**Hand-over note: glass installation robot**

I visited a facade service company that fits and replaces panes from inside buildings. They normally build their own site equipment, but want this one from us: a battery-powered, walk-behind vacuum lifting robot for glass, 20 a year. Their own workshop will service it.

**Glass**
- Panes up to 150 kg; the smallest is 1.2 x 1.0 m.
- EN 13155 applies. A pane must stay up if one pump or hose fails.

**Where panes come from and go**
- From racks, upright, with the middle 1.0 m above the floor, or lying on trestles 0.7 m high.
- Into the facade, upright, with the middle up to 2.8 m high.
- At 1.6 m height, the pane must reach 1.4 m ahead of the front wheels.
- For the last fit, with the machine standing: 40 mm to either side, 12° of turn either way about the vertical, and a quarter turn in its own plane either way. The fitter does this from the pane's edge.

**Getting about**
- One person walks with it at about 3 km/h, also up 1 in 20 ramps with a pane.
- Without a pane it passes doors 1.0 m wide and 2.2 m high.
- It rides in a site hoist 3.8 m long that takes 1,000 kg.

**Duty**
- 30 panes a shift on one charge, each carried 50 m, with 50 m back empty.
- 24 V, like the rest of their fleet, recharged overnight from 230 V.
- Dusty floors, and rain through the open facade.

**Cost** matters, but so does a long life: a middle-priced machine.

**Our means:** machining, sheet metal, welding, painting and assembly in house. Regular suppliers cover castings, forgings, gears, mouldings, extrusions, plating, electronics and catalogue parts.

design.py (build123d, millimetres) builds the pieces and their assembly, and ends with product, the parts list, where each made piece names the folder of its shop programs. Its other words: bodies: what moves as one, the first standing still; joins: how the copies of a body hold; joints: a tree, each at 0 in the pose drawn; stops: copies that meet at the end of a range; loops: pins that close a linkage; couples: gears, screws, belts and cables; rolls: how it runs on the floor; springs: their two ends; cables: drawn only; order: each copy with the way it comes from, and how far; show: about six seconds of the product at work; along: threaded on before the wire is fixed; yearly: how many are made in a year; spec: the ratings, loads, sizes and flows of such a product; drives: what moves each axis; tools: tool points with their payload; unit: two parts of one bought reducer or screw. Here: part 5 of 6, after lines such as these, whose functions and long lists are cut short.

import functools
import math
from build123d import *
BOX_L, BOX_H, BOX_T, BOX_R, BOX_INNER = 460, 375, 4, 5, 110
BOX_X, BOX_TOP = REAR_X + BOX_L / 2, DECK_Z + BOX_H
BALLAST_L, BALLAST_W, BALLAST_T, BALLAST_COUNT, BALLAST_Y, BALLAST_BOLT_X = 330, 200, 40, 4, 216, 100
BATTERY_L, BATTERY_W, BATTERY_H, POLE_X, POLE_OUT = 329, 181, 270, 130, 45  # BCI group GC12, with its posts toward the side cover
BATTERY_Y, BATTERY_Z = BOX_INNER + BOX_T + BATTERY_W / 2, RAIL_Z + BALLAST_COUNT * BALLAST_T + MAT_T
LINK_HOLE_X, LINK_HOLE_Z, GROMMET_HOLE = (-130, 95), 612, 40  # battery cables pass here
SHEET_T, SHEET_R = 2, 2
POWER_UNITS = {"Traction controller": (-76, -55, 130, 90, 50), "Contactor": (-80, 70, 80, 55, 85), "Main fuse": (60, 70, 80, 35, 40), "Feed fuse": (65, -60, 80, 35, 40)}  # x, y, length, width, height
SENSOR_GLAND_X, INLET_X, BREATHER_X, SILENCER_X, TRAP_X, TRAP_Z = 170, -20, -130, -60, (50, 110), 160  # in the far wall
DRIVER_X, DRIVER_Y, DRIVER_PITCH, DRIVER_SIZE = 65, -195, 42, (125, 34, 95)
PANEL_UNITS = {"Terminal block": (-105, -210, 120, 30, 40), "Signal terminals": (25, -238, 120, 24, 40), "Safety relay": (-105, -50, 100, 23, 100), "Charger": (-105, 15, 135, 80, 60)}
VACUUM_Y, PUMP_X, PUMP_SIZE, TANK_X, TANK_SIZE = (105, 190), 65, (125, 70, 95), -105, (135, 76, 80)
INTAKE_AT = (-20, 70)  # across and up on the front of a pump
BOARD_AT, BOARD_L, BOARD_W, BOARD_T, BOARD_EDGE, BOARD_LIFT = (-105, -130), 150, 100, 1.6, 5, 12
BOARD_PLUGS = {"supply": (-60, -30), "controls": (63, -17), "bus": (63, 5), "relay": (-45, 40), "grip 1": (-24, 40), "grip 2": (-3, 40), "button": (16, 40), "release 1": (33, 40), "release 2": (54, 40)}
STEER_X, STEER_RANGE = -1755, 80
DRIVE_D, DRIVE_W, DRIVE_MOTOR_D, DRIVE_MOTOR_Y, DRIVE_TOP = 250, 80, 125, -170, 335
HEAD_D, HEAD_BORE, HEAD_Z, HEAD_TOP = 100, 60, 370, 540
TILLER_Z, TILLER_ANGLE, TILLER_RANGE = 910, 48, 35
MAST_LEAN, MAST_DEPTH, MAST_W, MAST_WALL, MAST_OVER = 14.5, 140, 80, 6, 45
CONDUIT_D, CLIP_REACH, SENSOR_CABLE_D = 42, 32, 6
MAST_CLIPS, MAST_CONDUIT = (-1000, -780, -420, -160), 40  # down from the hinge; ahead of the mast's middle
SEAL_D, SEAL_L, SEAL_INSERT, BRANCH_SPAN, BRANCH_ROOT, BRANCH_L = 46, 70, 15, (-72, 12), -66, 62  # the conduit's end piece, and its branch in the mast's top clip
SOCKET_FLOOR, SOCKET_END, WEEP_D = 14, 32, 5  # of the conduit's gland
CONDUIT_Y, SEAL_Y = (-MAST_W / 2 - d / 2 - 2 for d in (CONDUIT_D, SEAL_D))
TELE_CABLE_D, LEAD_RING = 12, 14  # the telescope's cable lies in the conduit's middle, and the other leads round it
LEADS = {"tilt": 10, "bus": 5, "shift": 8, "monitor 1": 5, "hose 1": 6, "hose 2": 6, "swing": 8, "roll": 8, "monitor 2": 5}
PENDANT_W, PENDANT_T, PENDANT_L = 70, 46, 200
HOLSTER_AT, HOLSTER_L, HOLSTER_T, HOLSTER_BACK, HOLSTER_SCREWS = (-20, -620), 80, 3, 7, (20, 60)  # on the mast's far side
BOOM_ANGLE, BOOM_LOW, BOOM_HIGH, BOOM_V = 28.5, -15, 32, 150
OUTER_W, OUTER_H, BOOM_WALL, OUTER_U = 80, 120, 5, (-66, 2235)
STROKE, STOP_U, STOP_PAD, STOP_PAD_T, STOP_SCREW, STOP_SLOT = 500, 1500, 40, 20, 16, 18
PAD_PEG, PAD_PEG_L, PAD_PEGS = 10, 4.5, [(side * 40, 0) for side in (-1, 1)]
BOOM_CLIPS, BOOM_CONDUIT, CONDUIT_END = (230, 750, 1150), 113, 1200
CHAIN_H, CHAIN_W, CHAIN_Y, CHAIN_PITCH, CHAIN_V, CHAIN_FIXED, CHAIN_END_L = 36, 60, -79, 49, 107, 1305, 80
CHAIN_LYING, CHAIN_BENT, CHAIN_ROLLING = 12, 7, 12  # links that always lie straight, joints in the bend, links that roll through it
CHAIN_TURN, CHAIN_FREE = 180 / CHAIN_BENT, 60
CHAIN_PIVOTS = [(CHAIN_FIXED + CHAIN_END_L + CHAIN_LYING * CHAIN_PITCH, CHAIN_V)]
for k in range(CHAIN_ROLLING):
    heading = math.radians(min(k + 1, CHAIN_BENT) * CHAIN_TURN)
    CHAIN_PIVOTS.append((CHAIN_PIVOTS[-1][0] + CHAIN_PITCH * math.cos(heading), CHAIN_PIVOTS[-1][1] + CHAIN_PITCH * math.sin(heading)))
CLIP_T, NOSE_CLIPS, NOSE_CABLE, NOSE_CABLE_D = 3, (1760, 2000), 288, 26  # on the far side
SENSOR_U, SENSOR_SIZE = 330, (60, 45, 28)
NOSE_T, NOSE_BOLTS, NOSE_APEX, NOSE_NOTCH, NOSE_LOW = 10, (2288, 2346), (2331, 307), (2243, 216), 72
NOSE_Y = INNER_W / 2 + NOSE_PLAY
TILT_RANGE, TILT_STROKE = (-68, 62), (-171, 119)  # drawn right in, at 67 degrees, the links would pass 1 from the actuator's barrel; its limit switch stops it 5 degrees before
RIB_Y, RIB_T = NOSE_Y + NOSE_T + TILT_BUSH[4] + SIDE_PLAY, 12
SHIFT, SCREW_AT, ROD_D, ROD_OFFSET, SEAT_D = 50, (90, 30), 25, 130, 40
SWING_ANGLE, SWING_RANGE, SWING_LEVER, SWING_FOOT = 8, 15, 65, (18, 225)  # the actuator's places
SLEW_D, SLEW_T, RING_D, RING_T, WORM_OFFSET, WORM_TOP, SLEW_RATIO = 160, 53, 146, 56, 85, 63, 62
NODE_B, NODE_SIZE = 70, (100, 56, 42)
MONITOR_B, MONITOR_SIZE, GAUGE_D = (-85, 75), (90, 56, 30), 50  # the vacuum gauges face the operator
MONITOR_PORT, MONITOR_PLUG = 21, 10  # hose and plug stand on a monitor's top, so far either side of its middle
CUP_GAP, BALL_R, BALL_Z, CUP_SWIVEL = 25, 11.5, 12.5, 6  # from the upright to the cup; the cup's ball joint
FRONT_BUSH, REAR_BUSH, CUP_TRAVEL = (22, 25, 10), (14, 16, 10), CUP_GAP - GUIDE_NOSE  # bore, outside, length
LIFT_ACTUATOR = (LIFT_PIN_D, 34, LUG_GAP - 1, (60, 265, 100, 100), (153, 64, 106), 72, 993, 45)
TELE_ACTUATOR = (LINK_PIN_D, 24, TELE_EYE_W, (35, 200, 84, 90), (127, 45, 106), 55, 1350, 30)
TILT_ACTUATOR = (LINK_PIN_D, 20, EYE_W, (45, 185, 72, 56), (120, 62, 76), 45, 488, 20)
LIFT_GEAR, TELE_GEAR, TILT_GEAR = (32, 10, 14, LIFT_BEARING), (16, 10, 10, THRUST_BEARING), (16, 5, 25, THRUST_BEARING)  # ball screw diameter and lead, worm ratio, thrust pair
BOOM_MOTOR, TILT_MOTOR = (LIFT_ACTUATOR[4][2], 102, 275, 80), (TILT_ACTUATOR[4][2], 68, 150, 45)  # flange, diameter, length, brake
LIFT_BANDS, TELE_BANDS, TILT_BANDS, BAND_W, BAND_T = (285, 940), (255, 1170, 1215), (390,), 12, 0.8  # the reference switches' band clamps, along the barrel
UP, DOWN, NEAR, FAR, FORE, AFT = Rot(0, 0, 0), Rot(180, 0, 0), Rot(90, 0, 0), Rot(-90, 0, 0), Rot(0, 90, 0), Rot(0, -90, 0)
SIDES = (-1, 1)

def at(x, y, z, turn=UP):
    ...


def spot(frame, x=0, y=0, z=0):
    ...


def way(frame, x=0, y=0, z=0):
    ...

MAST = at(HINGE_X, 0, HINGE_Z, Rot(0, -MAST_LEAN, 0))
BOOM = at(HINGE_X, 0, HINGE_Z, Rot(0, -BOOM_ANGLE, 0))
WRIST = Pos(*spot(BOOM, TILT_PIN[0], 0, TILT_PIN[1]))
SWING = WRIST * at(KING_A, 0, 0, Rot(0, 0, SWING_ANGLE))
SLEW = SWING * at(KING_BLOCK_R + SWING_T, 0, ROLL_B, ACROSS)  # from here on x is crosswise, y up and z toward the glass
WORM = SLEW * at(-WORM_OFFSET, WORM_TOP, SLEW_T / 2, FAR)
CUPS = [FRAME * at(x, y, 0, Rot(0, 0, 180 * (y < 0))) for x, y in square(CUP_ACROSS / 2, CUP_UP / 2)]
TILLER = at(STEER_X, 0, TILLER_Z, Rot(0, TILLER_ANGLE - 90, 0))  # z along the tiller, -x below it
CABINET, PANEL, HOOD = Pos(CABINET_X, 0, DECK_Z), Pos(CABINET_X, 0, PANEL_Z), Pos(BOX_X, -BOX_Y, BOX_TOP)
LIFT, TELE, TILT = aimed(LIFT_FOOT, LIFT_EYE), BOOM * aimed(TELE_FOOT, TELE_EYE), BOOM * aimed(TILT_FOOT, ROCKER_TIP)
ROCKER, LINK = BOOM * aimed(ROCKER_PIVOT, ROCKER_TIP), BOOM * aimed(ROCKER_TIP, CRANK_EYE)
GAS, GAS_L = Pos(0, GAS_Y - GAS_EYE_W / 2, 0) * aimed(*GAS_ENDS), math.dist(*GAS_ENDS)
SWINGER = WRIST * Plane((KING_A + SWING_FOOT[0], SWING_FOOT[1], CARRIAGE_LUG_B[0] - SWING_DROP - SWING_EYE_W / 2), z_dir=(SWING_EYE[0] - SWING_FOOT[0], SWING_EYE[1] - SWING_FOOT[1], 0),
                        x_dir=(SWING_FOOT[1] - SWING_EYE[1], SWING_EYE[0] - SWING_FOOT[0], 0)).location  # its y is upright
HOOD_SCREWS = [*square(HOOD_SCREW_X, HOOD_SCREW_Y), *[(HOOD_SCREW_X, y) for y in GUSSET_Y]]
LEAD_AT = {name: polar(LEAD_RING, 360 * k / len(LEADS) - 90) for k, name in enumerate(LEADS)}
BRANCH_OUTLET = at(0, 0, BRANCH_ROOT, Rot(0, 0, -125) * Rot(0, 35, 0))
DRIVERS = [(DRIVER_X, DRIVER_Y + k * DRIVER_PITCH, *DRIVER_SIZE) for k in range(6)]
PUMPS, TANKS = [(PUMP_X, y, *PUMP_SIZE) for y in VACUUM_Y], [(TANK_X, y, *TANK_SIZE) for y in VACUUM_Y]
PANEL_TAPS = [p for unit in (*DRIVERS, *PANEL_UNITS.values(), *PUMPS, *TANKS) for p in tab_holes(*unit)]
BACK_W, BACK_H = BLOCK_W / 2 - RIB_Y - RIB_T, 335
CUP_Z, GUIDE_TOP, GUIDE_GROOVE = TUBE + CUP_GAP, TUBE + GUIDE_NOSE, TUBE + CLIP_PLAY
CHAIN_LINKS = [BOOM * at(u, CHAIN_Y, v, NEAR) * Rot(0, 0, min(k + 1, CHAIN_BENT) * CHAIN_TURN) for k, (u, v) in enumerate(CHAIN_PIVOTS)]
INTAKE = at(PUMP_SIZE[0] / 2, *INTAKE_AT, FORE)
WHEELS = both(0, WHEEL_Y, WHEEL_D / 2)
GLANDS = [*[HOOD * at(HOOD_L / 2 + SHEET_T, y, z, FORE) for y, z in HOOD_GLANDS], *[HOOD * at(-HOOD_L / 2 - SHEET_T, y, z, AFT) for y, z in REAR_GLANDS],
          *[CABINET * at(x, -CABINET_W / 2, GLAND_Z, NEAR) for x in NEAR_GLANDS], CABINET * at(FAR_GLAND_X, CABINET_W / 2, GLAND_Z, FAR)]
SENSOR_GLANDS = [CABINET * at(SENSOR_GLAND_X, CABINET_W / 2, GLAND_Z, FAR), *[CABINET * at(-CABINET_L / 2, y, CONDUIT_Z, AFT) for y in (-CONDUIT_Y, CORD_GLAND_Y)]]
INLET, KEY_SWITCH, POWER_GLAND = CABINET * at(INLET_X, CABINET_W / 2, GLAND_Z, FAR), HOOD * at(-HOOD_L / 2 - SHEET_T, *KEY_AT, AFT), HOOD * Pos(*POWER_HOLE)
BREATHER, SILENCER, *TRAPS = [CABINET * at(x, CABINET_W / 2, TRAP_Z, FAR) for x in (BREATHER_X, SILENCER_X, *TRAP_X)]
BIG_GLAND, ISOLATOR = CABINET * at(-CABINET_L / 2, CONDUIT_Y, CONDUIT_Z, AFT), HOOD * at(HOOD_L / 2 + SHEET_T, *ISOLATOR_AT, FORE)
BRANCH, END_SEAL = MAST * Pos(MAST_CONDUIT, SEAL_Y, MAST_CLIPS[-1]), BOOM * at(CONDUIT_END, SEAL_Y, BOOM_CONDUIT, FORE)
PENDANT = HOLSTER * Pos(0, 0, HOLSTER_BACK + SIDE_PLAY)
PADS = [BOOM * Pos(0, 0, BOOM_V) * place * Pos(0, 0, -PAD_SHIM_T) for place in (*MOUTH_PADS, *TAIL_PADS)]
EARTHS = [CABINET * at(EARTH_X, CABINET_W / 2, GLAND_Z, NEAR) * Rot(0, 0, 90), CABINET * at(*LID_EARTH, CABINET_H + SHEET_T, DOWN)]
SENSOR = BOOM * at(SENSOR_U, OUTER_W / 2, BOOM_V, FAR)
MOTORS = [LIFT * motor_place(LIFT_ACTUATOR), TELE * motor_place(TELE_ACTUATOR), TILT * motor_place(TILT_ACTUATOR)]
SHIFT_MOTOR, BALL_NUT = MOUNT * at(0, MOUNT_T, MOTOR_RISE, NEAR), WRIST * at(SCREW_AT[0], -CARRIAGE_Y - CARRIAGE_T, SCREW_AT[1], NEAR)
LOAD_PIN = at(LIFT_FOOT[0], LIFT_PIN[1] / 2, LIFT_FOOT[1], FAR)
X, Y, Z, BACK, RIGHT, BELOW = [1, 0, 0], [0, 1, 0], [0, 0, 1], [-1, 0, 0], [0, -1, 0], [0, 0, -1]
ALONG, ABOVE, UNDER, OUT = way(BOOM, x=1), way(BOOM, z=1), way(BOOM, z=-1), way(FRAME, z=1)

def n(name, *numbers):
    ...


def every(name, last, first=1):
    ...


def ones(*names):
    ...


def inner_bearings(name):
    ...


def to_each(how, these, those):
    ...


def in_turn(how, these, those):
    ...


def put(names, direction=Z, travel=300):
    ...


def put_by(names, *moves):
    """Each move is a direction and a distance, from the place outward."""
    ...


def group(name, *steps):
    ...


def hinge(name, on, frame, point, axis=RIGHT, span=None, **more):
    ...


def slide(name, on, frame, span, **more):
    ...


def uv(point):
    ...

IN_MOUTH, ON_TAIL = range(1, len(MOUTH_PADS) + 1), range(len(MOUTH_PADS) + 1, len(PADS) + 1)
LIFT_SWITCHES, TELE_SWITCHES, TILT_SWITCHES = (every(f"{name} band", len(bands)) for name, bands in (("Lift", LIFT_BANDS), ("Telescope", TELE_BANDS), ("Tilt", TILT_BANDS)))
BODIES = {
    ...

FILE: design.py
    "tilt": [*ones("Right side", "Left side", "Top tie", "Bottom tie", "Right back", "Left back", "Wrist node", "Crank pin", "Motor mount", "Shift motor", "Belt"), *every("Wrist rib", 2),
             *every("Sensor screw", 8, 3), *every("Vacuum monitor", 2), "Tilt pin-1", "Circlip 25-3", "Circlip 20-6", *every("Crank spacer", 2), *every("Guide rod", 2), *every("Rod flange", 4), *every("Rod screw", 2), *every("Flange screw", 8),
             *every("Bearing cap", 2), *every("Cap screw", 8), *every("Screw bearing outer", 2), *every("Mount screw", 4), *every("Shift motor screw", 4),
             *every("Guard post", 2), "Belt guard-1", *every("Guard screw", 2)],
    "shift screw": [*ones("Ball screw", "Pulley", "Set screw"), *every("Screw bearing inner", 2), *every("Bearing shim", 2)],
    "shift rotor": ["Shift motor shaft-1", "Pulley-2", "Set screw-2"],
    "side shift": [*ones("Upper lug", "Lower lug", "Kingpin", "Kingpin tube", "Ball nut", "Swing screw", "Swing clevis"), *every("Carriage cheek", 2), *every("Rod bush", 4), *every("Nut screw", 4),
                   *every("Kingpin cap", 2), *every("Kingpin screw", 2), *every("Kingpin bush", 2), *every("Swing bearing inner", 2)],
    "swing actuator": ["Swing actuator-1"],
    "swing rod": ["Swing rod-1"],
    "swing": [*ones("Swing plate", "Swing lever", "Slew housing", "Roll motor"), *every("Bearing block", 2), *every("Swing bearing outer", 2), *every("Slew screw", 4), *every("Roll motor screw", 4), "Swing screw-2", "Swing clevis-2"],
    "roll rotor": ["Roll motor shaft-1", "Slew worm-1"],
    "frame roll": ["Slew ring-1", "Frame hub-1", *every("Hub screw", 6), *every("Cross tube", 2), *every("Upright", 2), *every("Frame boss", 2), *every("Tube plug", 4),
                   *every("Hose tee", 2), *every("Tee screw", 2), *every("Frame knob", 2), *every("Stem guide", 4), *every("Front stem bush", 4), *every("Rear stem bush", 4), *every("Circlip 30", 6, 3)],
    **{f"chain {k}": [f"Chain link-{k}"] for k in range(1, CHAIN_ROLLING + 1)},
    **{f"cup {k}": [f"{name}-{k}" for name in ("Cup stem", "Cup knob", "Cup ball", "Cup spring")] for k in range(1, 5)},
    **{f"cup face {k}": [f"Cup plate-{k}", f"Cup rubber-{k}"] for k in range(1, 5)},
}

RAILS, BOXES, WRIST_SIDES, TIES = every("Side rail", 2), ones("Right box", "Left box"), ones("Right side", "Left side"), ones("Top tie", "Bottom tie")
JOINS = [
    # MAG fillet and butt welds, TIG on the cabinet; the beads are not drawn
    *to_each("weld", RAILS, [*every("End member", 2), *ones("Cross member", "Deck", "Well floor")]),
    *to_each("weld", every("Tongue rail", 2), ["End member-2", *ones("Tongue end", "Shoe member", "Front deck")]), *to_each("weld", ["Front deck-1"], ones("Deck", "Tongue end", "Front beam")),
    *to_each("weld", ["Deck-1"], [*every("End member", 2), *ones("Cross member", "Mast bed"), *BOXES, *every("Box wall", 2)]),
    *to_each("weld", ["Well floor-1"], ones("End member", "Cross member")),
    *in_turn("weld", BOXES, every("Box wall", 2)), *in_turn("weld", BOXES, n("Cover strip", 1, 3)), *in_turn("weld", BOXES, n("Cover strip", 2, 4)),
    *in_turn("weld", BOXES, every("Weight hanger", 2)), *in_turn("weld", every("Hanger cap", 2), every("Weight hanger", 2)),
    *to_each("weld", every("Neck plate", 2), ones("Mast bed", "Steering head", "Neck web")), ["Neck web-1", "Steering head-1", "weld"],
    *to_each("weld", ["Lift shoe-1"], every("Shoe lug", 2)), ["Shoe lug-2", "Keeper-1", "weld"],
    *in_turn("weld", every("Inner leg", 2), every("Fork arm", 2)), *in_turn("weld", every("Inner leg", 2), every("Fork crown", 2)), *in_turn("weld", every("Outer leg", 2), every("Fork crown", 2)),
    *in_turn("weld", every("Fork arm", 2), every("Nut plate", 2)), *to_each("weld", ["Inner boom-1"], every("Boom sleeve", 2)), *in_turn("weld", every("Upright", 2), every("Frame boss", 2)),
    *to_each("weld", ["Cabinet body-1"], ones("Cabinet front", "Cabinet back")), *to_each("weld", ["Hood front-1"], every("Hood gusset", 2)),
    *to_each("weld", ["Turntable-1"], ones("Spindle", "Stop post")), *to_each("weld", ["Column-1"], every("Tiller clevis", 2)), *to_each("weld", ["Tiller tube-1"], ones("Spring lug", "Tiller flag")),
    *to_each("weld", ["Mast-1"], ones("Mast foot", "Mast cap", "Hinge boss")),
    *to_each("weld", ["Outer boom-1"], [*ones("Stop pad", "Sole doubler"), *every("Side doubler", 2), *every("Packer", 2), *every("Lift lug", 2), *every("Tray bearer", 2)]), *in_turn("weld", every("Packer", 2), every("Boom cheek", 2)),
    *to_each("weld", every("Nose plate", 2), every("Nose bridge", 2) + every("Nose strap", 2)), *to_each("weld", every("Rocker", 2), ["Rocker hub-1"]), *to_each("weld", every("Tilt link", 2), ["Middle spacer-1"]),
    *in_turn("weld", every("Boom cheek", 2) + n("Nose plate", 1, 2, 1, 2), every("Short spacer", 6)), *in_turn("weld", every("Wrist rib", 2), every("Crank spacer", 2)),
    *in_turn("weld", ["Inner leg-1", "Outer leg-1", "Inner leg-2", "Outer leg-2"], every("Wheel spacer", 4)), *in_turn("weld", ones("Lower lug", "Swing lever"), every("Swing clevis", 2)),
    *to_each("weld", TIES, [*WRIST_SIDES, *every("Wrist rib", 2)]), *in_turn("weld", ones("Right back", "Left back"), WRIST_SIDES), *in_turn("weld", ones("Right back", "Left back"), every("Wrist rib", 2)),
    *to_each("weld", every("Carriage cheek", 2), ones("Upper lug", "Lower lug")), *to_each("weld", ["Swing plate-1"], [*every("Bearing block", 2), "Swing lever-1"]),
    *to_each("weld", every("Cross tube", 2), ["Frame hub-1", *every("Upright", 2)]),
    # Bushes, bearings, plugs, dowels, pads and clinch studs
    *to_each("press", ["Hinge boss-1"], every("Hinge bush", 2)), *in_turn("press", every("Nose plate", 2), every("Tilt bush", 2)), ["Tiller tube-1", "Tiller bush-1", "press"],
    *in_turn("press", n("Rocker", 1, 2) + n("Tilt link", 1, 1, 2, 2), every("Link bush", 6)), *in_turn("press", n("Carriage cheek", 1, 2, 1, 2), every("Rod bush", 4)),
    *in_turn("press", n("Upright", 1, 1, 2, 2), every("Stem guide", 4)), *in_turn("press", n("Upright", 1, 1, 2, 2), every("Tube plug", 4)),
    *in_turn("press", n("Front wheel", 1, 1, 2, 2), every("Wheel bearing outer", 4)), *to_each("press", ["Steering head-1"], [*every("Head bearing cup", 2), "Lip seal-1"]),
    *in_turn("press", every("Bearing block", 2), every("Swing bearing outer", 2)), *in_turn("press", ones("Lower lug", "Upper lug"), every("Kingpin bush", 2)),
    *to_each("press", ["Ball screw-1"], every("Screw bearing inner", 2)),  # a light push fit on the h6 journals, held by the caps
    *to_each("press", ["Mast bed-1"], every("Foot dowel", 2)), *to_each("press", every("Tiller clevis", 2), every("Tiller stop", 2)),
    *to_each("press", ["Outer boom-1"], n("Wear pad", *IN_MOUTH)), *to_each("press", ["Inner boom-1"], n("Wear pad", *ON_TAIL)),
    *in_turn("press", every("Stem guide", 4) * 2, every("Front stem bush", 4) + every("Rear stem bush", 4)),
    *in_turn("press", ones("Cabinet body", "Cabinet lid"), every("Earth stud", 2)), *in_turn("press", n("Battery", 1, 1, 2, 2), every("Terminal boot", 4)),
    # Pins, by the seat under their heads
    *in_turn("press", [*every("Axle pin", 2), "Tilt pin-1"], [*every("Outer leg", 2), "Wrist rib-1"]), *in_turn("press", ones("Load pin", "Lift pin"), ["Shoe lug-2", "Lift lug-1"]), *to_each("press", every("Nose pin", 3), ["Nose plate-1"]),
    *in_turn("press", ones("Hinge pin", "Telescope pin", "Rocker pin", "Tiller pin", "Crank pin"), [*ones("Boom cheek", "Boom cheek", "Rocker", "Tiller clevis"), "Wrist rib-2"]),
    # Circlips and grommets
    *in_turn("snap", [*every("Axle pin", 2), "Tilt pin-1"], every("Circlip 25", 3)), *in_turn("snap", ones("Load pin", "Lift pin") + every("Stem guide", 4), every("Circlip 30", 6)),
    *in_turn("snap", ["Telescope pin-1", *every("Nose pin", 3), *ones("Rocker pin", "Crank pin", "Hinge pin", "Tiller pin")], [*every("Circlip 20", 6), *ones("Circlip 40", "Circlip 16")]),
    *in_turn("snap", n("Box wall", 1, 1, 2, 2), every("Grommet", 4)),
    # The reference switches' bands round their barrels, the conduit's branch and end piece in their clips, and the pendant in its holster
    *[[f"{name} actuator-1", band, "clamp"] for name, bands in (("Lift", LIFT_SWITCHES), ("Telescope", TELE_SWITCHES), ("Tilt", TILT_SWITCHES)) for band in bands],
    *in_turn("clamp", every("Seal clip", 2), ones("Conduit branch", "Conduit seal")), ["Pendant-1", "Holster-1", "rests"],
]

ACTUATORS = [("Lift", "ram", LIFT, LIFT_GEAR), ("Telescope", "rod", TELE, TELE_GEAR), ("Tilt", "rod", TILT, TILT_GEAR)]

JOINTS = [
    hinge("right wheel", "chassis", WHEELS[0], (0, 0, 0), Y),
    hinge("left wheel", "chassis", WHEELS[1], (0, 0, 0), Y),
    hinge("steering", "chassis", UP, (STEER_X, 0, HEAD_TOP), Z, (-STEER_RANGE, STEER_RANGE), holds_by="hand"),
    hinge("drive wheel", "steering", UP, (STEER_X, 0, DRIVE_D / 2), Y),
    hinge("tiller", "steering", TILLER, (0, 0, 0), span=(0, TILLER_RANGE), holds_by=["Gas spring-1", "Gas rod-1"]),
    hinge("gas spring", "steering", GAS, (0, 0, 0)),
    slide("gas rod", "gas spring", GAS, (-60, 0)),
    hinge("lift", "chassis", BOOM, (0, 0, 0), span=(BOOM_LOW - BOOM_ANGLE, BOOM_HIGH - BOOM_ANGLE)),
    hinge("lift actuator", "chassis", LIFT, (0, 0, 0)),
    slide("lift ram", "lift actuator", LIFT, (-670, 60)),
    slide("telescope", "lift", BOOM * at(OUTER_U[1], 0, BOOM_V, FORE), (0, STROKE)),
    hinge("telescope actuator", "lift", TELE, (0, 0, 0)),
    slide("telescope rod", "telescope actuator", TELE, (0, STROKE)),
    hinge("tilt", "telescope", WRIST, (0, 0, 0), span=TILT_RANGE),
    hinge("rocker", "telescope", ROCKER, (0, 0, 0)),
    hinge("link", "rocker", LINK, (0, 0, 0)),
    hinge("tilt actuator", "telescope", TILT, (0, 0, 0)),
    slide("tilt rod", "tilt actuator", TILT, TILT_STROKE),
    *[hinge(f"{name.lower()} spindle", f"{name.lower()} actuator", frame, (0, 0, 120), way(frame, z=1)) for name, _, frame, _ in ACTUATORS],
    *[hinge(f"{name.lower()} rotor", f"{name.lower()} actuator", motor, (0, 0, 0)) for (name, *_), motor in zip(ACTUATORS, MOTORS)],
    slide("side shift", "tilt", WRIST * at(*uv(SCREW_AT), FAR), (-SHIFT, SHIFT)),
    hinge("shift screw", "tilt", WRIST, uv(SCREW_AT), Y),
    hinge("shift rotor", "tilt", SHIFT_MOTOR, (0, 0, 0), Y),
    hinge("swing", "side shift", SWING, (0, 0, 0), Z, (-SWING_RANGE - SWING_ANGLE, SWING_RANGE - SWING_ANGLE)),
    hinge("swing actuator", "side shift", SWINGER, (0, 0, 0), Z),
    slide("swing rod", "swing actuator", SWINGER, (-11, 29)),
    hinge("frame roll", "swing", SLEW, (0, 0, RING_T / 2), OUT, (-180, 180)),
    hinge("roll rotor", "swing", WORM, (0, 0, 0), Z),
    *[hinge(f"chain {k + 1}", f"chain {k}" if k else "lift", link, (0, 0, 0), span=[turn - CHAIN_TURN * (k < CHAIN_BENT) for turn in (-CHAIN_FREE * (k > 0), CHAIN_FREE)], limp=True)
      for k, link in enumerate(CHAIN_LINKS[:-1])],
    # A cup can also swivel on its round stem, as far as its hose lets it
    *[slide(f"cup {k + 1}", "frame roll", cup, (-CUP_TRAVEL, 0)) for k, cup in enumerate(CUPS)],
    *[{**hinge(f"cup face {k + 1}", f"cup {k + 1}", cup, (0, 0, CUP_Z + BALL_Z), OUT, (-CUP_SWIVEL, CUP_SWIVEL), holds_by=[f"Cup ball-{k + 1}", f"Cup plate-{k + 1}"]), "type": "ball"} for k, cup in enumerate(CUPS)],
]


def wheel_steps(k, out):
    """A front wheel with its bearings, and its fork."""
    inward, seats = [-c for c in out], (2 * k - 1, 2 * k)
    return [
        group(f"wheel {k}", put(f"Front wheel-{k}"), put(n("Wheel bearing inner", seats[0]) + n("Wheel bearing outer", seats[0]), inward, 60), put(f"Hub spacer-{k}", out, 100),
              put(n("Wheel bearing inner", seats[1]) + n("Wheel bearing outer", seats[1]), out, 60)),
        group(f"fork {k}", put(f"Inner leg-{k}"), put(f"Fork arm-{k}", inward), put(f"Nut plate-{k}", inward, 100), put(f"Wheel spacer-{seats[0]}", out), put(f"Fork crown-{k}"), put(f"Outer leg-{k}", out),
              put(f"Wheel spacer-{seats[1]}", X), put(f"@wheel {k}", X, 400), put(f"Axle pin-{k}", out, 150), put(f"Circlip 25-{k}", inward, 320)),
        put(f"@fork {k}", out, 400), put(n("Arm screw", *seats)),
    ]


def battery_steps(k, out):
    inward, two = [-c for c in out], (2 * k - 1, 2 * k)
    return [
        *[put_by(f"Ballast plate-{4 * k - 3 + level}", (Z, 135), (out, 400)) for level in range(BALLAST_COUNT)],
        put_by(n("Ballast bolt", k, k + 2), (Z, 190), (out, 400)), put(n("Ballast nut", k, k + 2), BELOW, 60), put_by(f"Battery mat-{k}", (Z, 20), (out, 400)),
        put(n("Grommet", *two), out, 350), put(f"Battery-{k}", out, 400), put_by(n("Terminal boot", *two), (Z, 23), (out, 400)), put(n("Clamp rod", *two), out, 350),
        *[put_by(n(name, *[4 + i for i in two]), (inward, 20), (Z, 300)) for name in ("Clamp washer", "Clamp nut")],
        put(f"Battery clamp-{k}", out, 200), put(n("Clamp washer", *two), out, 200), put(n("Clamp nut", *two), out, 200), put(f"Side cover-{k}", out, 100), put(every("Cover screw", 4 * k, 4 * k - 3), out, 50),
    ]


def pin_steps(pin, *rings):
    return [put(pin, RIGHT, 200), *[put(ring, Y, 200) for ring in rings]]


def pad_steps(numbers):
    """Each pad takes its shim, is brought along the boom, and is pressed into the wall."""
    return [step for k in numbers for step in (
        group(f"pad {k}", put(f"Wear pad-{k}"), put(f"Pad shim-{k}", way(PADS[k - 1], z=1), 20)), put_by(f"@pad {k}", (way(PADS[k - 1], z=-1), PAD_PEG_L), (ALONG if k in IN_MOUTH else ASTERN, 150)))]


BEHIND, ASTERN, UP_MAST = [-c for c in OUT], way(BOOM, x=-1), way(MAST, z=1)
ORDER = [
    # The chassis is welded and painted
    put("Well floor-1"), *[put(name) for name in (*RAILS, *every("End member", 2), "Cross member-1", *every("Tongue rail", 2), *ones("Shoe member", "Tongue end", "Deck", "Front deck", "Mast bed", "Front beam"))],
    group("neck", put("Steering head-1"), put("Neck web-1", X), put("Neck plate-1", RIGHT), put("Neck plate-2", Y)), put("@neck"),
    *[step for k, out in ((1, RIGHT), (2, Y)) for step in (
        group(f"box {k}", put(BOXES[k - 1]), put(f"Box wall-{k}", [-c for c in out]), put(n("Cover strip", 2 * k - 1, 2 * k), out), put(f"Weight hanger-{k}", BACK), put(f"Hanger cap-{k}", BACK)),
        put(f"@box {k}", Z, 500))],
    group("shoe", put("Lift shoe-1"), put(every("Shoe lug", 2)), put("Keeper-1", Y)), put("@shoe"), put(every("Shoe bolt", 4)), put(every("Shoe nut", 4), BELOW, 140),
    # Wheels and steering
    *wheel_steps(1, RIGHT), *wheel_steps(2, Y),
    put(["Head bearing cup-1", "Head bearing cone-1"], BELOW, 80), put(["Head bearing cup-2", "Head bearing cone-2"], Z, 80), put("Lip seal-1", BELOW, 60),
    group("spindle", put("Turntable-1"), put("Spindle-1"), put("Stop post-1")), put("@spindle", BELOW, 260), put("Dust cap-1", Z, 120), put("Locknut-1", Z, 120),
    put(["Drive unit-1", "Drive wheel-1"], BELOW, 200), put_by(n("Drive bolt", 1, 3), (Z, 32), (RIGHT, 150)), put_by(n("Drive bolt", 2, 4), (Z, 32), (Y, 150)),
    group("column", put("Column-1"), put("Tiller clevis-1", RIGHT), put("Tiller clevis-2", Y), put(every("Tiller stop", 2), RIGHT, 100),
          put("Tiller switch-1", RIGHT, 40), put("Tiller switch-2", Y, 40)),
    put("@column"), put("Column bolt-1", RIGHT, 100), put("Column nut-1", Y, 60),
    group("tiller", put("Tiller tube-1"), put(ones("Spring lug", "Tiller flag"), RIGHT), put("Tiller bush-1", RIGHT),
          put([*ones("Tiller head", "Tiller display", "Belly button", "Emergency stop", "Release button"), *every("Throttle", 2)], way(TILLER, z=1)),
          put("Head bolt-1", RIGHT, 100), put("Head nut-1", Y, 60)),
    put("@tiller", way(TILLER, z=1)), *pin_steps("Tiller pin-1", "Circlip 16-1"), put(ones("Gas spring", "Gas rod"), RIGHT), put(every("Spring screw", 2), RIGHT),
    # Mast
    put(every("Foot dowel", 2), Z, 400),
    group("branch", put("Seal clip-1"), put("Conduit branch-1", way(MAST, z=-1), 60)),
    group("mast", put("Mast foot-1"), put("Mast-1"), put("Hinge boss-1", RIGHT), put("Mast cap-1"), put("Hinge bush-1", RIGHT), put("Hinge bush-2", Y),
          put(every("Conduit clip", 3), RIGHT), put("@branch", RIGHT), put(every("Clip screw", 4), RIGHT), put([*every("Cable clip", 2), "Holster-1"], Y), put(n("Clip screw", 8, 9) + every("Holster screw", 2), Y)),
    put("@mast", Z, 600), put_by(every("Foot screw", 8), (Z, 45), (X, 400)), put_by(ones("Pendant", "Pendant stop"), (UP_MAST, HOLSTER_L + 40), (Y, 100)),
    # Ballast, batteries and electrics
    put(ones("Battery gland", "Hood post")), put_by(["Battery gland nut-1", "Post screw-3"], (BELOW, 30), (RIGHT, 300)), *battery_steps(1, RIGHT), *battery_steps(2, Y),
    put(ones(*POWER_UNITS)), put(every("Power screw", 2 * len(POWER_UNITS))),
    group("hood front", put("Hood front-1"), put(every("Hood gusset", 2), BACK, 100), put([*every("Gland", 3), "Stop button-1"], X), put([*every("Gland nut", 3), "Isolator-1"], BACK, 60)),
    group("hood back", put("Hood back-1"), put([*n("Gland", 4, 5), "Key switch-1"], BACK), put(n("Gland nut", 4, 5, 11), X, 60)),
    put("@hood front"), put("@hood back"), put(every("Hood screw", len(HOOD_SCREWS))), put("Hood-1"), put("Lid screw-3", Z, 60),
    group("cabinet", put("Cabinet body-1"), put("Earth stud-1", Y, 40), put("Cabinet front-1", X), put("Cabinet back-1", BACK), put("Earth lug-1", RIGHT, 40), put("Earth nut-1", RIGHT, 40), put(every("Panel spacer", 4)),
          group("panel", put("Mounting panel-1"), put(every("Lid post", 2)), put(every("Post screw", 2), BELOW), put(every("Servo drive", 6)), put(ones(*PANEL_UNITS)), put(every("Vacuum pump", 2)),
                put(["Vacuum tank-1", "Valve block-1"]), put(["Vacuum tank-2", "Valve block-2"]), put(every("Unit screw", len(PANEL_TAPS))), put(every("Board spacer", 4)), put("Controller board-1"), put(every("Board screw", 4))),
          put("@panel"), put(every("Gland", 8, 6), RIGHT), put(["Gland-9", *ones("Sensor gland", "Mains inlet", "Breather", "Silencer"), *every("Water trap", 2)], Y), put([*n("Sensor gland", 2, 3), "Conduit gland-1"], BACK),
          put_by(every("Gland nut", 8, 6), (Y, 12), (Z, 250)), put_by([*n("Gland nut", 9, 10), "Sensor gland nut-1"], (RIGHT, 20), (Z, 250)), put_by(every("Gland nut", 15, 12), (RIGHT, 20), (Z, 250)),
          put_by([*n("Sensor gland nut", 2, 3), "Conduit nut-1"], (X, 12), (Z, 250))),
    put("@cabinet", Z, 300), put(every("Panel screw", 4)),
    group("lid", put("Cabinet lid-1"), put("Earth stud-2", Z, 40), put("Earth lug-2", BELOW, 40), put("Earth nut-2", BELOW, 40)), put("@lid", Z, 100), put(every("Lid screw", 2), Z, 60),
    # The boom: both tubes get their pads, and the inner one goes in from behind
    group("inner boom", put("Inner boom-1"), put(every("Boom sleeve", 2), RIGHT, 100), *pad_steps(ON_TAIL)),
    group("nose", put("Nose plate-1"), put(every("Nose bridge", 2) + every("Nose strap", 2) + n("Short spacer", 3, 5), Y), put(n("Short spacer", 4, 6), Y), put("Nose plate-2", Y), put("Tilt bush-1", RIGHT), put("Tilt bush-2", Y),
          put("Chain bracket-1", RIGHT), put(every("Bracket screw", 2), RIGHT), put(every("Nose clip", 2), Y), put(n("Clip screw", 10, 11), Y)),
    group("end seal", put("Seal clip-2"), put("Conduit seal-1", ALONG, 60)),
    group("boom", put("Outer boom-1"), put("Packer-1", RIGHT), put("Packer-2", Y), put("Boom cheek-1", RIGHT), put("Boom cheek-2", Y), put(every("Short spacer", 2), ABOVE, 100), put(every("Lift lug", 2) + every("Tray bearer", 2), UNDER), put("Stop pad-1", Y),
          put("Side doubler-1", RIGHT), put("Side doubler-2", Y), put("Sole doubler-1", UNDER), *pad_steps(IN_MOUTH), put("@inner boom", ASTERN, 2500),
          put("Boom cap-1", ASTERN), put(every("Boom cap screw", 4), ASTERN), put("Stop screw-1", Y),
          put([*n("Conduit clip", 4, 5), "Chain tray-1"], RIGHT), put("@end seal", RIGHT), put([*every("Clip screw", 7, 5), *every("Tray screw", 4)], RIGHT), put("Inclinometer-1", Y), put(n("Sensor screw", 1, 2), Y)),
    group("lift drive", put(ones("Lift actuator", "Lift ram", "Lift spindle", "Lift worm", "Lift limit switch") + inner_bearings("Lift") + LIFT_SWITCHES),
          put(ones("Boom motor", "Boom motor rotor"), RIGHT), put(every("Motor screw", 4), RIGHT, 350)),
    put("@lift drive"), put("Load pin-1", Y, 200), put("Circlip 30-1", RIGHT, 200), put("@boom", ABOVE, 400), put(every("Hinge shim", 2), ASTERN, 150),
    *pin_steps("Hinge pin-1", "Hinge pin shim-1", "Circlip 40-1"), *pin_steps("Lift pin-1", "Circlip 30-2"),
    group("telescope drive", put(ones("Telescope actuator", "Telescope rod", "Telescope spindle", "Telescope worm", "Telescope sensor", "Telescope limit switch") + inner_bearings("Telescope") + TELE_SWITCHES),
          put(["Boom motor-2", "Boom motor rotor-2"], RIGHT),
          put(every("Motor screw", 8, 5), RIGHT, 350)),
    put("@telescope drive", ABOVE), put(every("Telescope shim", 2), ASTERN, 100), *pin_steps("Telescope pin-1", "Telescope pin shim-1", "Circlip 20-1"),
    put("@nose", ALONG, 900), put(every("Nose bolt", 2), RIGHT), put(every("Nose nut", 2), Y), *pin_steps("Nose pin-1", "Circlip 20-2"),
    # The wrist is built on a bench
    group("swing bracket", put("Swing plate-1"), put(every("Bearing block", 2), BEHIND), put("Swing lever-1", BELOW), put("Swing clevis-2", BELOW),
          put(["Swing bearing outer-1", "Swing bearing inner-1"], BELOW), put("Kingpin tube-1", Z, 300), put(["Swing bearing outer-2", "Swing bearing inner-2"]),
          put(ones("Slew housing", "Slew ring", "Slew worm"), OUT), put(every("Slew screw", 4), BEHIND), put(ones("Roll motor", "Roll motor shaft")), put(every("Roll motor screw", 4))),
    group("carriage", put("Carriage cheek-1"), put(ones("Upper lug", "Lower lug"), Y), put("Carriage cheek-2", Y), put("Swing clevis-1", BELOW), put(n("Rod bush", 1, 3), RIGHT), put(n("Rod bush", 2, 4), Y),
          put_by("Kingpin bush-1", (Z, 40), (X, 150)), put_by("Kingpin bush-2", (BELOW, 40), (X, 150)), put("@swing bracket", OUT), put("Kingpin-1", Z, 350), put("Kingpin cap-1", BELOW), put("Kingpin cap-2"),
          put("Kingpin screw-1", BELOW), put("Kingpin screw-2"), put(ones("Swing actuator", "Swing rod"), X, 150), put(every("Swing screw", 2), BELOW)),
    group("links", put("Tilt link-1"), put("Middle spacer-1", Y), put("Tilt link-2", Y), put(n("Link bush", 3, 4), RIGHT), put(n("Link bush", 5, 6), Y)),
    group("wrist", put("Bottom tie-1"), put(every("Wrist rib", 2)), put(every("Crank spacer", 2)), put("Top tie-1"), put("Right back-1", RIGHT), put("Left back-1", Y), put("Right side-1", RIGHT), put("Left side-1", Y),
          put("@links", BACK), put("Crank pin-1", Y), put_by("Circlip 20-6", (RIGHT, 20), (BACK, 100)), put("@carriage", X), put(every("Guide rod", 2), RIGHT, 350), put(ones("Ball screw", "Ball nut"), RIGHT, 400), put(every("Nut screw", 4), RIGHT),
          *[step for k, out in ((1, RIGHT), (2, Y)) for step in (
              put(n("Rod flange", k, k + 2), out), put(n("Flange screw", 2 * k - 1, 2 * k, 2 * k + 3, 2 * k + 4), out),
              put(f"Bearing shim-{k}", out), put(n("Screw bearing inner", k) + n("Screw bearing outer", k), out), put(f"Bearing cap-{k}", out), put(every("Cap screw", 4 * k, 4 * k - 3), out))],
          put(every("Rod screw", 2), RIGHT), put("Motor mount-1"), put(every("Mount screw", 4)), put(ones("Shift motor", "Shift motor shaft"), Y), put(every("Shift motor screw", 4), RIGHT),
          put(every("Pulley", 2), RIGHT), put(every("Set screw", 2), X),
          {"put": ["Belt-1"], "in_place": "wound"},  # an endless belt: it is run on over the flange with the motor let down in its slots
          put(every("Guard post", 2), RIGHT), put("Belt guard-1", RIGHT), put(every("Guard screw", 2), RIGHT), put(["Wrist node-1", *every("Vacuum monitor", 2)], BACK), put(every("Sensor screw", 8, 3), BACK)),
    put("@wrist", X, 600), *pin_steps("Tilt pin-1", "Circlip 25-3"),
    group("rocker", put("Rocker-1"), put("Rocker hub-1", Y), put("Rocker-2", Y), put("Link bush-1", RIGHT), put("Link bush-2", Y)),
    put("@rocker", ABOVE, 400), *pin_steps("Nose pin-2", "Circlip 20-3"),
    group("tilt drive", put(ones("Tilt actuator", "Tilt rod", "Tilt spindle", "Tilt worm", "Tilt sensor", "Tilt limit switch") + inner_bearings("Tilt") + TILT_SWITCHES),
          put(ones("Tilt motor", "Tilt motor rotor"), RIGHT),
          put(every("Motor screw", 12, 9), RIGHT)),
    put("@tilt drive", ABOVE, 400), *pin_steps("Nose pin-3", "Circlip 20-4"), *pin_steps("Rocker pin-1", "Circlip 20-5"),
    put(ones("Chain run", "Chain end"), RIGHT), put(every("Chain screw", 4), UNDER, 60),
    *[{"put": [link], "in_place": "opened"} for link in every("Chain link", CHAIN_ROLLING)],  # each link's sides are sprung over the studs of the last
    # Cup frame
    group("frame", put("Frame hub-1"), put(every("Cross tube", 2), OUT), put(every("Upright", 2), OUT), put(every("Frame boss", 2), BEHIND), put(n("Tube plug", 1, 3), BELOW), put(n("Tube plug", 2, 4)),
          put(every("Stem guide", 4), BEHIND), put(every("Circlip 30", 6, 3), OUT), put(every("Front stem bush", 4), OUT), put(every("Rear stem bush", 4), BEHIND),
          put(every("Hose tee", 2), OUT), put(every("Tee screw", 2), OUT), put(every("Frame knob", 2), BEHIND), put(every("Cup spring", 4), OUT), put(every("Cup stem", 4), OUT), put(every("Cup knob", 4), BEHIND),
          *[put([f"Cup ball-{k}", f"Cup plate-{k}", f"Cup rubber-{k}"], OUT) for k in range(1, 5)]),
    put("@frame", OUT), put(every("Hub screw", 6), OUT),
]


def telescoping(*rolled):
    return [{"move": {"telescope": 2 * CHAIN_PITCH * links, **{f"chain {k + 1}": CHAIN_TURN * ((links <= k < links + CHAIN_BENT) - (k < CHAIN_BENT)) for k in range(CHAIN_ROLLING) if k not in (5, 6)}},
             "seconds": 0.3, "steady": True} for links in rolled]


def on(body, frame, *points):
    """Points of a cable on one body: (x, y, z), or (x, y, z, direction), both in the frame."""
    return [(body, spot(frame, *p[:3]), way(frame, *p[3]) if len(p) > 3 else None) for p in points]


def cable(d, *runs, finish="black rubber"):
    """Where no direction is given, it halves the angle between the neighbours."""
    points = [p for run in runs for p in run]
    through = []
    for k, (body, place, direction) in enumerate(points):
        legs = [(Vector(b[1]) - Vector(a[1])).normalized() for a, b in zip(points[max(k - 1, 0):], points[max(k - 1, 0) + 1:k + 2])]
        through.append([body, place, [round(v, 4) for v in (Vector(direction) if direction else sum(legs, Vector())).normalized()]])
    return {"d": d, "finish": finish, "through": through}


def fixed(frame, *points):
    return on("chassis", frame, *points)


def through_gland(place, outward=True, x=0, y=0):
    return fixed(place, *[(x, y, z, Z if outward else BELOW) for z in (-12, 26)[::1 if outward else -1]])


def into_conduit(lead=None):
    """Through the lead's own hole in the gland's insert."""
    return fixed(BIG_GLAND, *[(*LEAD_AT.get(lead, (0, 0)), z, Z) for z in (-45, -10, SOCKET_FLOOR)])


def from_drive(drive, lead=None):
    x, y, _, _, height = drive
    return [*fixed(PANEL, (x + 16, y, height, Z), (20, (y + CONDUIT_Y) / 2, 158 + LEAD_AT.get(lead, (0, 0))[0])), *into_conduit(lead)]


def out_of_conduit(lead):
    return on("lift", END_SEAL, *[(*LEAD_AT[lead], z, Z) for z in (-SEAL_INSERT, 2)])


def through_chain(y, v=0):
    """From the chain's fixed end to its moving end."""
    return [*on("lift", BOOM, *[(u, CHAIN_Y + y, CHAIN_V + v, X) for u in (CHAIN_FIXED, CHAIN_PIVOTS[0][0] - CHAIN_PITCH / 2)]),
            *[p for k, link in enumerate(CHAIN_LINKS[:-1]) for p in on(f"chain {k + 1}", link, (CHAIN_PITCH / 2, v, -y, X))], *on("telescope", CHAIN_LINKS[-1], (CHAIN_END_L, v, -y, X))]


def signal_way(k):
    """Up from a pair of ways of the signal terminals."""
    x, y, length, _, height = PANEL_UNITS["Signal terminals"]
    return x + (k - 7.5) * length / 16, y, height, Z


def over_top_tie(side, rise):
    """From the wrist node round the links' notch to the monitors' side."""
    return [(a, y, b + rise) for a, y, b in ((8, NODE_Y - 12 + 3 * side, 208), (70, 55 + 3 * side, 214), (110 + 3 * side, 0, 211), (65, -46 - 3 * side, 215), (4, -62 - 3 * side, 208))]


def plug_box(motor, side=1, y=0):
    """Where a cable enters an actuator's motor from its free end, or from its flange, in the motor's frame."""
    _, d, length, _ = motor
    return -d / 2 - 9, y, 0.4 * length + 18 * side, (0, 0, -side)


def board_plug(name, direction=Z):
    return BOARD_AT[0] + BOARD_PLUGS[name][0], BOARD_AT[1] + BOARD_PLUGS[name][1], BOARD_LIFT + BOARD_T + 7, direction


POLE_Z, RED_LEAD, HOSE, GREY = BATTERY_Z + BATTERY_H + 14, "red rubber", "#e0564e plastic", "grey plastic"
BOXES_AT, LUG_END, EARTH_WIRE = Pos(BOX_X, 0, 0), (18, 0, SHEET_T + 2.5), "#9ac21e plastic"
SLEEVED, SLEEVE_START = ("bus", "shift", "swing", "roll", "monitor 1", "monitor 2"), 35
UP_CONDUIT = [*fixed(BIG_GLAND, (0, 0, SOCKET_END, Z)), *fixed(MAST, *[(MAST_CONDUIT, CONDUIT_Y, z, Z) for z in MAST_CLIPS[:-1]])]
NOSE_LOOP = ((2110, 272), (2195, 150), (2182, 10), (2240, -106))
POLE_Y, NOSE_LINE, NODE_Y = BATTERY_Y + POLE_OUT, NOSE_Y + NOSE_T + NOSE_CABLE_D / 2 + 2, RIB_Y + RIB_T + BACK_W / 2
CABLES = [
    # Batteries and power box: 50 mm2 up to the feed fuses, 16 mm2 behind them
    cable(14, fixed(BOXES_AT, (-POLE_X, 16 - POLE_Y, POLE_Z, Y), (-POLE_X, -BOX_INNER, LINK_HOLE_Z, Y), (-POLE_X, BOX_INNER, LINK_HOLE_Z, Y), (-POLE_X, POLE_Y - 16, POLE_Z, Y))),
    cable(14, fixed(BOXES_AT, (POLE_X - 16, -POLE_Y, POLE_Z, BACK)), through_gland(POWER_GLAND, True, 7.3), fixed(HOOD, (50, 35, 92), (33, 70, 40, BELOW)), finish=RED_LEAD),
    cable(14, fixed(BOXES_AT, (POLE_X - 6, POLE_Y - 15, POLE_Z + 2), (LINK_HOLE_X[1], BOX_INNER + 10, LINK_HOLE_Z, RIGHT), (LINK_HOLE_X[1], -BOX_INNER - 10, LINK_HOLE_Z, RIGHT), (52, -185, POLE_Z + 3)),
          through_gland(POWER_GLAND, True, -7.3), fixed(HOOD, (12, -22, 100), (-27, -55, 50, BELOW))),
    cable(14, fixed(HOOD, (87, 70, 40, Z), (102, 74, 95), (122, 40, 120, RIGHT)), finish=RED_LEAD),
    cable(14, fixed(HOOD, (92, 20, 120, BACK), (0, 50, 132), (-60, 70, 85, BELOW)), finish=RED_LEAD),
    cable(14, fixed(HOOD, (-100, 70, 85, Z), (-100, 10, 134, RIGHT), (-45, -50, 134, X), (38, -60, 40, BELOW)), finish=RED_LEAD),
    cable(8, fixed(HOOD, (65, -60, 40, Z), (5, -90, 112, BACK), (-60, -62, 50, BELOW)), finish=RED_LEAD),
    # Power box to cabinet: the motion rail, from the feed fuse and the negative post
    cable(8, fixed(HOOD, (92, -60, 40, Z), (100, -72, 70), (125, -80, 77, X)), finish=RED_LEAD),
    cable(8, fixed(HOOD, (-21, -58, 50, Z), (30, -100, 84, X), (125, -84, 73, X))),
    cable(17, fixed(HOOD, (125, -82, 75, X)), through_gland(GLANDS[0]),
          fixed(UP, (-1062, -330, 660), (-1055, -345, 500, BELOW), (-1045, -372, 385), (-1015, -350, 350)), through_gland(GLANDS[5], False), fixed(PANEL, (-142, -225, 62), (-142, -210, 40))),
    # The control cable, to the signal terminals: the key switch's rail, a feed for each pump, their negative, the stop circuit, the release button, the contactor's coil, and the CAN bus
    cable(5, fixed(HOOD, (56, 74, 40, Z), (22, 28, 100), (-35, -26, 114, BACK)), fixed(KEY_SWITCH, (0, 5, -36, Z)), finish=RED_LEAD),
    cable(5, fixed(KEY_SWITCH, (0, -5, -36, BELOW)), fixed(HOOD, (-40, -38, 104), (60, -42, 92), (125, -42, 80, X)), finish=RED_LEAD),
    cable(5, fixed(HOOD, (60, 70, 40, Z), (66, 42, 72, RIGHT), (88, -28, 72), (125, -40, 73, X)), finish=RED_LEAD),
    cable(5, fixed(HOOD, (100, -16, 100, RIGHT), (108, -36, 86), (125, -40, 78, X)), finish=GREY),
    cable(5, fixed(HOOD, (-40, 60, 55, X), (10, -12, 66), (70, -36, 84), (125, -44, 78, X)), finish=GREY),
    cable(5, fixed(HOOD, (-60, -55, 50, Z), (0, -56, 92, X), (125, -44, 73, X)), finish=GREY),
    cable(17, fixed(HOOD, (125, -42, 75, X)), through_gland(GLANDS[1]),
          fixed(UP, (-1045, -292, 670), (-1030, -315, 520, BELOW), (-1005, -358, 400), (-975, -350, 355)), through_gland(GLANDS[6], False), fixed(PANEL, (-88, -241, 58), (-35, -238, 22, X))),
    # The charger's cable, from its fuse and the negative post
    cable(5, fixed(HOOD, (64, 74, 40, Z), (85, 88, 90), (125, 84, 105, X)), finish=RED_LEAD),
    cable(5, fixed(HOOD, (-32, -50, 50, Z), (-15, 20, 100), (40, 95, 108), (125, 80, 105, X))),
    cable(17, fixed(HOOD, (125, 82, 105, X)), through_gland(GLANDS[2]),
          fixed(UP, (-1050, -90, 748), (-1030, 120, 700), (-1005, 310, 560), (-995, 370, 410), (-992, 340, 356)), through_gland(GLANDS[8], False)),
    # Its sheath ends inside the cabinet's gland; the two cores run round the tanks, along the back wall
    *[cable(5, fixed(GLANDS[8], (0, -rise, -12, BELOW)), fixed(PANEL, (-160, 238, 67 + rise, BACK), (-194, 205, 67 + rise, RIGHT), (-185, 70, 90 + rise), (-160, 30, 100 + rise), (-139 + rise, 15, 60, BELOW)), finish=lead)
      for rise, lead in ((-3, RED_LEAD), (3, "black rubber"))],
    # The mains lead and the earth wires
    cable(8, fixed(INLET, (0, 0, -16, BELOW)), fixed(PANEL, (-20, 150, 125), (-50, 40, 115), (-71, 15, 60, BELOW))),
    cable(3, fixed(INLET, (7, 0, -16, BELOW)), fixed(CABINET, (0, 245, 110), (20, 262, 122)), fixed(EARTHS[0], (*LUG_END, BACK)), finish=EARTH_WIRE),
    cable(3, fixed(EARTHS[0], (*LUG_END, X)), fixed(CABINET, (60, 250, 150), (110, 225, 175), (50, 215, 198)), fixed(EARTHS[1], (*LUG_END, BACK)), finish=EARTH_WIRE),
    # Inside the cabinet
    *[cable(5 if k else 8, fixed(PANEL, (-105 + 10 * k, -210 + 4.5 * side, 40, Z), (-40, (y - 210) / 2 + 6 * side, 135 + 4 * k), (x - 47, y + 5 * side, height, BELOW)), finish=lead)
      for k, (x, y, _, _, height) in enumerate(DRIVERS) for side, lead in zip(SIDES, (RED_LEAD, "black rubber"))],
    cable(5, fixed(PANEL, board_plug("bus"), (-10, -195, 150), *[(x - 16, y, height + 2.5, Y) for x, y, _, _, height in DRIVERS]), finish=GREY),
    # From the signal terminals: the board's supply, the release button, the CAN bus of tiller head, traction controller and pendant, and the stop circuit
    cable(5, fixed(PANEL, signal_way(0), (-28, -205, 62), (-56, -166, 56), (-140, -160, 58, BACK), board_plug("supply", BELOW)), finish=GREY),
    cable(5, fixed(PANEL, signal_way(1), (-22, -205, 70), (-66, -125, 68), board_plug("button", BELOW)), finish=GREY),
    cable(5, fixed(PANEL, signal_way(2), (-16, -205, 60), (-33, -160, 56), board_plug("controls", BELOW)), finish=GREY),
    cable(5, fixed(PANEL, signal_way(3), (-8, -205, 76), (-14, -110, 92), (-48, -56, 118), (-68, -50, 100, BELOW)), finish=GREY),
    cable(5, fixed(PANEL, board_plug("relay"), (-140, -76, 104), (-118, -50, 100, BELOW)), finish=GREY),
    # The pendant's cord; its coiled length hangs beside the mast, and is drawn as a tube
    cable(SENSOR_CABLE_D, fixed(PANEL, signal_way(11), (50, -228, 145), (10, -150, 190, (-1, 1, 0)), (-100, -40, 190, (-1, 1, 0)), (-160, 20, 150)), through_gland(SENSOR_GLANDS[2]), fixed(UP, (-1140, 50, 385), (-1185, 76, 365, BACK))),
    cable(24, fixed(UP, (-1185, 76, 365, BACK), (-1275, 78, 430)), fixed(PENDANT, (0, -400, PENDANT_T / 2, Y), (0, -90, PENDANT_T / 2, Y))),
    cable(SENSOR_CABLE_D, fixed(PENDANT, (0, -90, PENDANT_T / 2, Y), (0, -30, PENDANT_T / 2, Y))),
    # Each pump's own feed runs through its valve block's switches; the board only throws the valve
    *[cable(5, fixed(PANEL, signal_way(5 + k), (10 + 8 * k, -226, 145), (-18 + 8 * k, -150, 181, Y), (-48 + 8 * k, 20, 186, Y), (-70, y - 40, 182 + 9 * k, (-1, 1, 0)), (x + 8, y - 5, height + 59, BELOW)), finish=RED_LEAD)
      for k, (x, y, _, _, height) in enumerate(TANKS)],
    *[cable(5, fixed(PANEL, (TANK_X + 8, y + 5, TANK_SIZE[2] + 59, Z), (-30, y + 5, 155), (x - 30, y, width - 2, BELOW)), finish=RED_LEAD) for x, y, _, width, _ in PUMPS],
    *[cable(5, fixed(PANEL, board_plug(f"{coil} {k + 1}"), (-90 + 12 * side, 20, 180), (x - 26 + 7 * side, y, height + 66, BELOW)), finish=GREY)
      for k, (x, y, _, _, height) in enumerate(TANKS) for side, coil in zip(SIDES, ("grip", "release"))],
    # Air: from the conduit to the water trap, on to the valve block, the pump and the silencer
    *[cable(6, fixed(trap, (6, 0, -18, BELOW)), fixed(PANEL, (x - 10, 170, 178), (-70, 0, 168 - 8 * k)), into_conduit(f"hose {k + 1}"), finish=HOSE) for k, (trap, x) in enumerate(zip(TRAPS, TRAP_X))],
    *[cable(6, fixed(trap, (-6, 0, -18, BELOW)), fixed(PANEL, (-20, y + 32, 186 - 8 * k, BACK), (-160, y + 28, 165), (-188, y + 8, 122, BELOW), (TANK_X - 55, y, TANK_SIZE[2] + 17, X)), finish=HOSE)
      for k, (trap, y) in enumerate(zip(TRAPS, VACUUM_Y))],
    *[cable(6, fixed(PANEL, (TANK_X + 55, y, TANK_SIZE[2] + 17, X), (90, y - 16, 125, X), (160, y + INTAKE_AT[0], 96, BELOW)), fixed(PANEL * Pos(PUMP_X, y) * INTAKE, (0, 0, 10, BELOW)), finish=HOSE) for y in VACUUM_Y],
    *[cable(6, fixed(PANEL, (x + length / 2 - 24, y, height, Z), (50, y + 18, 136 + 4 * side, BACK)), fixed(SILENCER, (6 * side, 0, -18, Z)), finish=HOSE) for side, (x, y, length, _, height) in zip(SIDES, PUMPS)],
    # Into the conduit: the tilt's and the wrist's motor cables, and the CAN bus
    *[cable(LEADS[lead], from_drive(drive, lead)) for lead, drive in zip(("tilt", "shift", "swing", "roll"), DRIVERS[2:])],
    cable(LEADS["bus"], fixed(PANEL, (DRIVER_X - 16, DRIVERS[-1][1], DRIVER_SIZE[2] + 2.5, Y), (0, 30, 140)), into_conduit("bus"), finish=GREY),
    # Four cores from each valve block to its monitor: 24 V from behind the grip contact, and the potential-free contact that arms it
    *[cable(LEADS[f"monitor {k}"], fixed(PANEL, (x + 33, y, height + 30, Z), (x + 45 + 6 * k, y - 45, 148 + 8 * k), (-85, -30, 175 - 24 * k)), into_conduit(f"monitor {k}"), finish=GREY) for k, (x, y, _, _, height) in enumerate(TANKS, 1)],
    # Load pin, along the far rail
    cable(SENSOR_CABLE_D, fixed(LOAD_PIN, (0, 0, 42, Z)), fixed(UP, (-165, 170, 290), (-180, 300, 278), (-215, 375, 250), (-280, 386, 245, BACK), (-600, 386, 245, BACK), (-680, 384, 310)), through_gland(SENSOR_GLANDS[0], False),
          fixed(PANEL, (182, 200, 110), (180, 70, 130), (DRIVER_X - 12, DRIVERS[-1][1] + 4, DRIVER_SIZE[2], BELOW)), finish=GREY),
    # Lift motor, along the deck
    cable(17, fixed(PANEL, (112, DRIVER_Y, DRIVER_SIZE[2], Z), (106, -228, 105)), through_gland(GLANDS[7]),
          fixed(UP, (-720, -355, 325), (-620, -352, 280, X), (-300, -330, 280, X), (-130, -300, 300), (-75, -280, 400, Z), (-130, -270, 510)), on("lift actuator", MOTORS[0], (0, 75, 230), plug_box(BOOM_MOTOR))),
    # Boom inclinometer, up the mast's far side
    cable(SENSOR_CABLE_D, fixed(PANEL, (DRIVER_X - 20, DRIVERS[-1][1] + 4, DRIVER_SIZE[2], Z), (-40, 55, 150)), through_gland(SENSOR_GLANDS[1]),
          fixed(MAST, *[(MAST_CONDUIT, MAST_W / 2 + SENSOR_CABLE_D / 2 + 2, z, Z) for z in MAST_CLIPS[1::2]], (70, 68, -60)),
          on("lift", BOOM, (130, 75, 50), (230, 90, 135)), on("lift", SENSOR, (-35, 0, 58), (0, 0, SENSOR_SIZE[2], BELOW)), finish=GREY),

    # The telescope's cable rises in the conduit, leaves it by the branch at the mast's top, and crosses the near cheek
    cable(TELE_CABLE_D, from_drive(DRIVERS[1]), UP_CONDUIT, fixed(BRANCH, (0, 0, BRANCH_ROOT - 30, Z)), fixed(BRANCH * BRANCH_OUTLET, (0, 0, 15, Z), (0, 0, BRANCH_L, Z)),
          fixed(MAST, (8, -100, -125), (-10, -78, -70)), on("lift", BOOM, (-42, -69, 10), (-36, -68, 130), (-20, -72, 260)),
          on("telescope actuator", MOTORS[1], (10, -105, 35), (-55, -50, 42), plug_box(BOOM_MOTOR, -1))),
    # From each actuator's reference switches along its barrel to its gear case, and with the leads of sensor and limit switch on to its motor's plug box
    *[cable(3, on(f"{name.lower()} actuator", frame, (size[5] / 2 + 6, -3, bands[-1] - 14, BELOW), *[(size[5] / 2 + 2, -9, z, BELOW) for z in (bands[-1] - 45, size[3][1])]))
      for (name, _, frame, _), size, bands in zip(ACTUATORS, (LIFT_ACTUATOR, TELE_ACTUATOR, TILT_ACTUATOR), (LIFT_BANDS, TELE_BANDS, TILT_BANDS))],
    *[cable(4, on(f"{name.lower()} actuator", place, (-0.375 * motor[0], -14, -40, BACK), (-motor[0] / 2 - 14, -14, -10, Z), plug_box(motor, -1, -14)), finish=GREY)
      for (name, *_), place, motor in zip(ACTUATORS, MOTORS, (BOOM_MOTOR, BOOM_MOTOR, TILT_MOTOR))],
    # The conduit has a bore of 35.5, which five motor cables, the CAN bus, the monitors' leads and two hoses fill to 46%; they are drawn as one
    cable(CONDUIT_D, fixed(BIG_GLAND, (0, 0, SOCKET_FLOOR, Z)), UP_CONDUIT, fixed(BRANCH, *[(0, 0, z, Z) for z in BRANCH_SPAN]), fixed(MAST, (74, -84, -55)),
          on("lift", BOOM, (122, -84, 62), *[(u, CONDUIT_Y, BOOM_CONDUIT, X) for u in BOOM_CLIPS[:-1]]), on("lift", END_SEAL, (0, 0, -SEAL_L, Z), (0, 0, -SEAL_INSERT, Z))),
    cable(LEADS["tilt"], out_of_conduit("tilt"), through_chain(-19), on("telescope", BOOM, (1575, -88, 365, Z), (1660, -66, 495)), on("tilt actuator", MOTORS[2], (-55, 0, 5), plug_box(TILT_MOTOR, -1))),
    # A braided sleeve takes the three wrist cables, the CAN bus and the monitors' leads; the hoses lie beside it, in a compartment of the chain and then tied on its outside
    *[cable(LEADS[lead], out_of_conduit(lead), on("lift", END_SEAL, (*[c / 2 for c in LEAD_AT[lead]], SLEEVE_START, Z))) for lead in SLEEVED],
    cable(NOSE_CABLE_D, on("lift", END_SEAL, (0, 0, SLEEVE_START, Z)), through_chain(0),
          on("telescope", BOOM, (1520, -5, 318, Y), (1610, 64, 306, X), *[(u, NOSE_LINE, NOSE_CABLE, X) for u in NOSE_CLIPS], *[(u, 68, v) for u, v in NOSE_LOOP]),
          on("tilt", WRIST, (-42, 74, -240), (-22, NODE_Y - 12, -90, Z), (-8, NODE_Y - 12, NODE_B - NODE_SIZE[0] / 2, Z))),
    *[cable(6, out_of_conduit(f"hose {k}"), on("lift", END_SEAL, (-4 * side, 17, SLEEVE_START, Z)), through_chain(19, 4 * side),
            on("telescope", BOOM, (1562, -15, 336 - 4 * side, Y), (1585, 55, 338 - 4 * side), (1680, NOSE_LINE + 20, NOSE_CABLE + 12 - 4 * side),
               *[(u, NOSE_LINE + 19, NOSE_CABLE - 4 * side, X) for u in NOSE_CLIPS], *[(u, 88 + 3.5 * side, v) for u, v in NOSE_LOOP]),
            on("tilt", WRIST, (-42, 95 + 4 * side, -240), (-22, NODE_Y + 14 + 6 * side, -90, Z), (-8, NODE_Y + 14 + 6 * side, NODE_B - NODE_SIZE[0] / 2, Z)), finish=HOSE) for k, side in enumerate(SIDES, 1)],
    # Wrist motors
    cable(8, on("tilt", WRIST, (-24, NODE_Y, 103, BACK), (-52, NODE_Y, 170), (10, 95, 280), (90, 50, 290, RIGHT))),
    cable(8, on("tilt", WRIST, (-24, NODE_Y, 37, BACK), (-55, 140, -20), (30, 200, -200)), on("swing actuator", SWINGER, (-60, -55, 42), (-19, -45, 42, X))),
    cable(8, on("tilt", WRIST, (-24, NODE_Y, 70, BACK), (-70, 70, 170), (-10, 90, 260), (130, 85, 240)), on("swing", WORM, (60, 0, 215), (0, 0, 145, BELOW))),
    # Gauge lines and leads, from the node over the top tie to the two monitors
    *[cable(4, on("tilt", WRIST, (10, NODE_Y + 4 * side, NODE_B + NODE_SIZE[0] / 2, Z), *over_top_tie(side, 0), *down, (6, -NODE_Y - MONITOR_PORT, b + MONITOR_SIZE[0] / 2, BELOW)), finish=HOSE)
      for side, b, down in zip(SIDES, MONITOR_B, (((4, -122, 130, BELOW), (4, -122, 15, BELOW)), ()))],
    *[cable(5, on("tilt", WRIST, (-9, NODE_Y + 4 * side, NODE_B + NODE_SIZE[0] / 2, Z), *over_top_tie(side, 7), *down, (6, MONITOR_PORT - NODE_Y, b + MONITOR_SIZE[0] / 2 + MONITOR_PLUG, BELOW)))
      for side, b, down in zip(SIDES, MONITOR_B, (((-14, -92, 180), (-6, -122, 130, BELOW), (-6, -120, 30), (-2, -85, 2)), ((-8, -68, 175),)))],
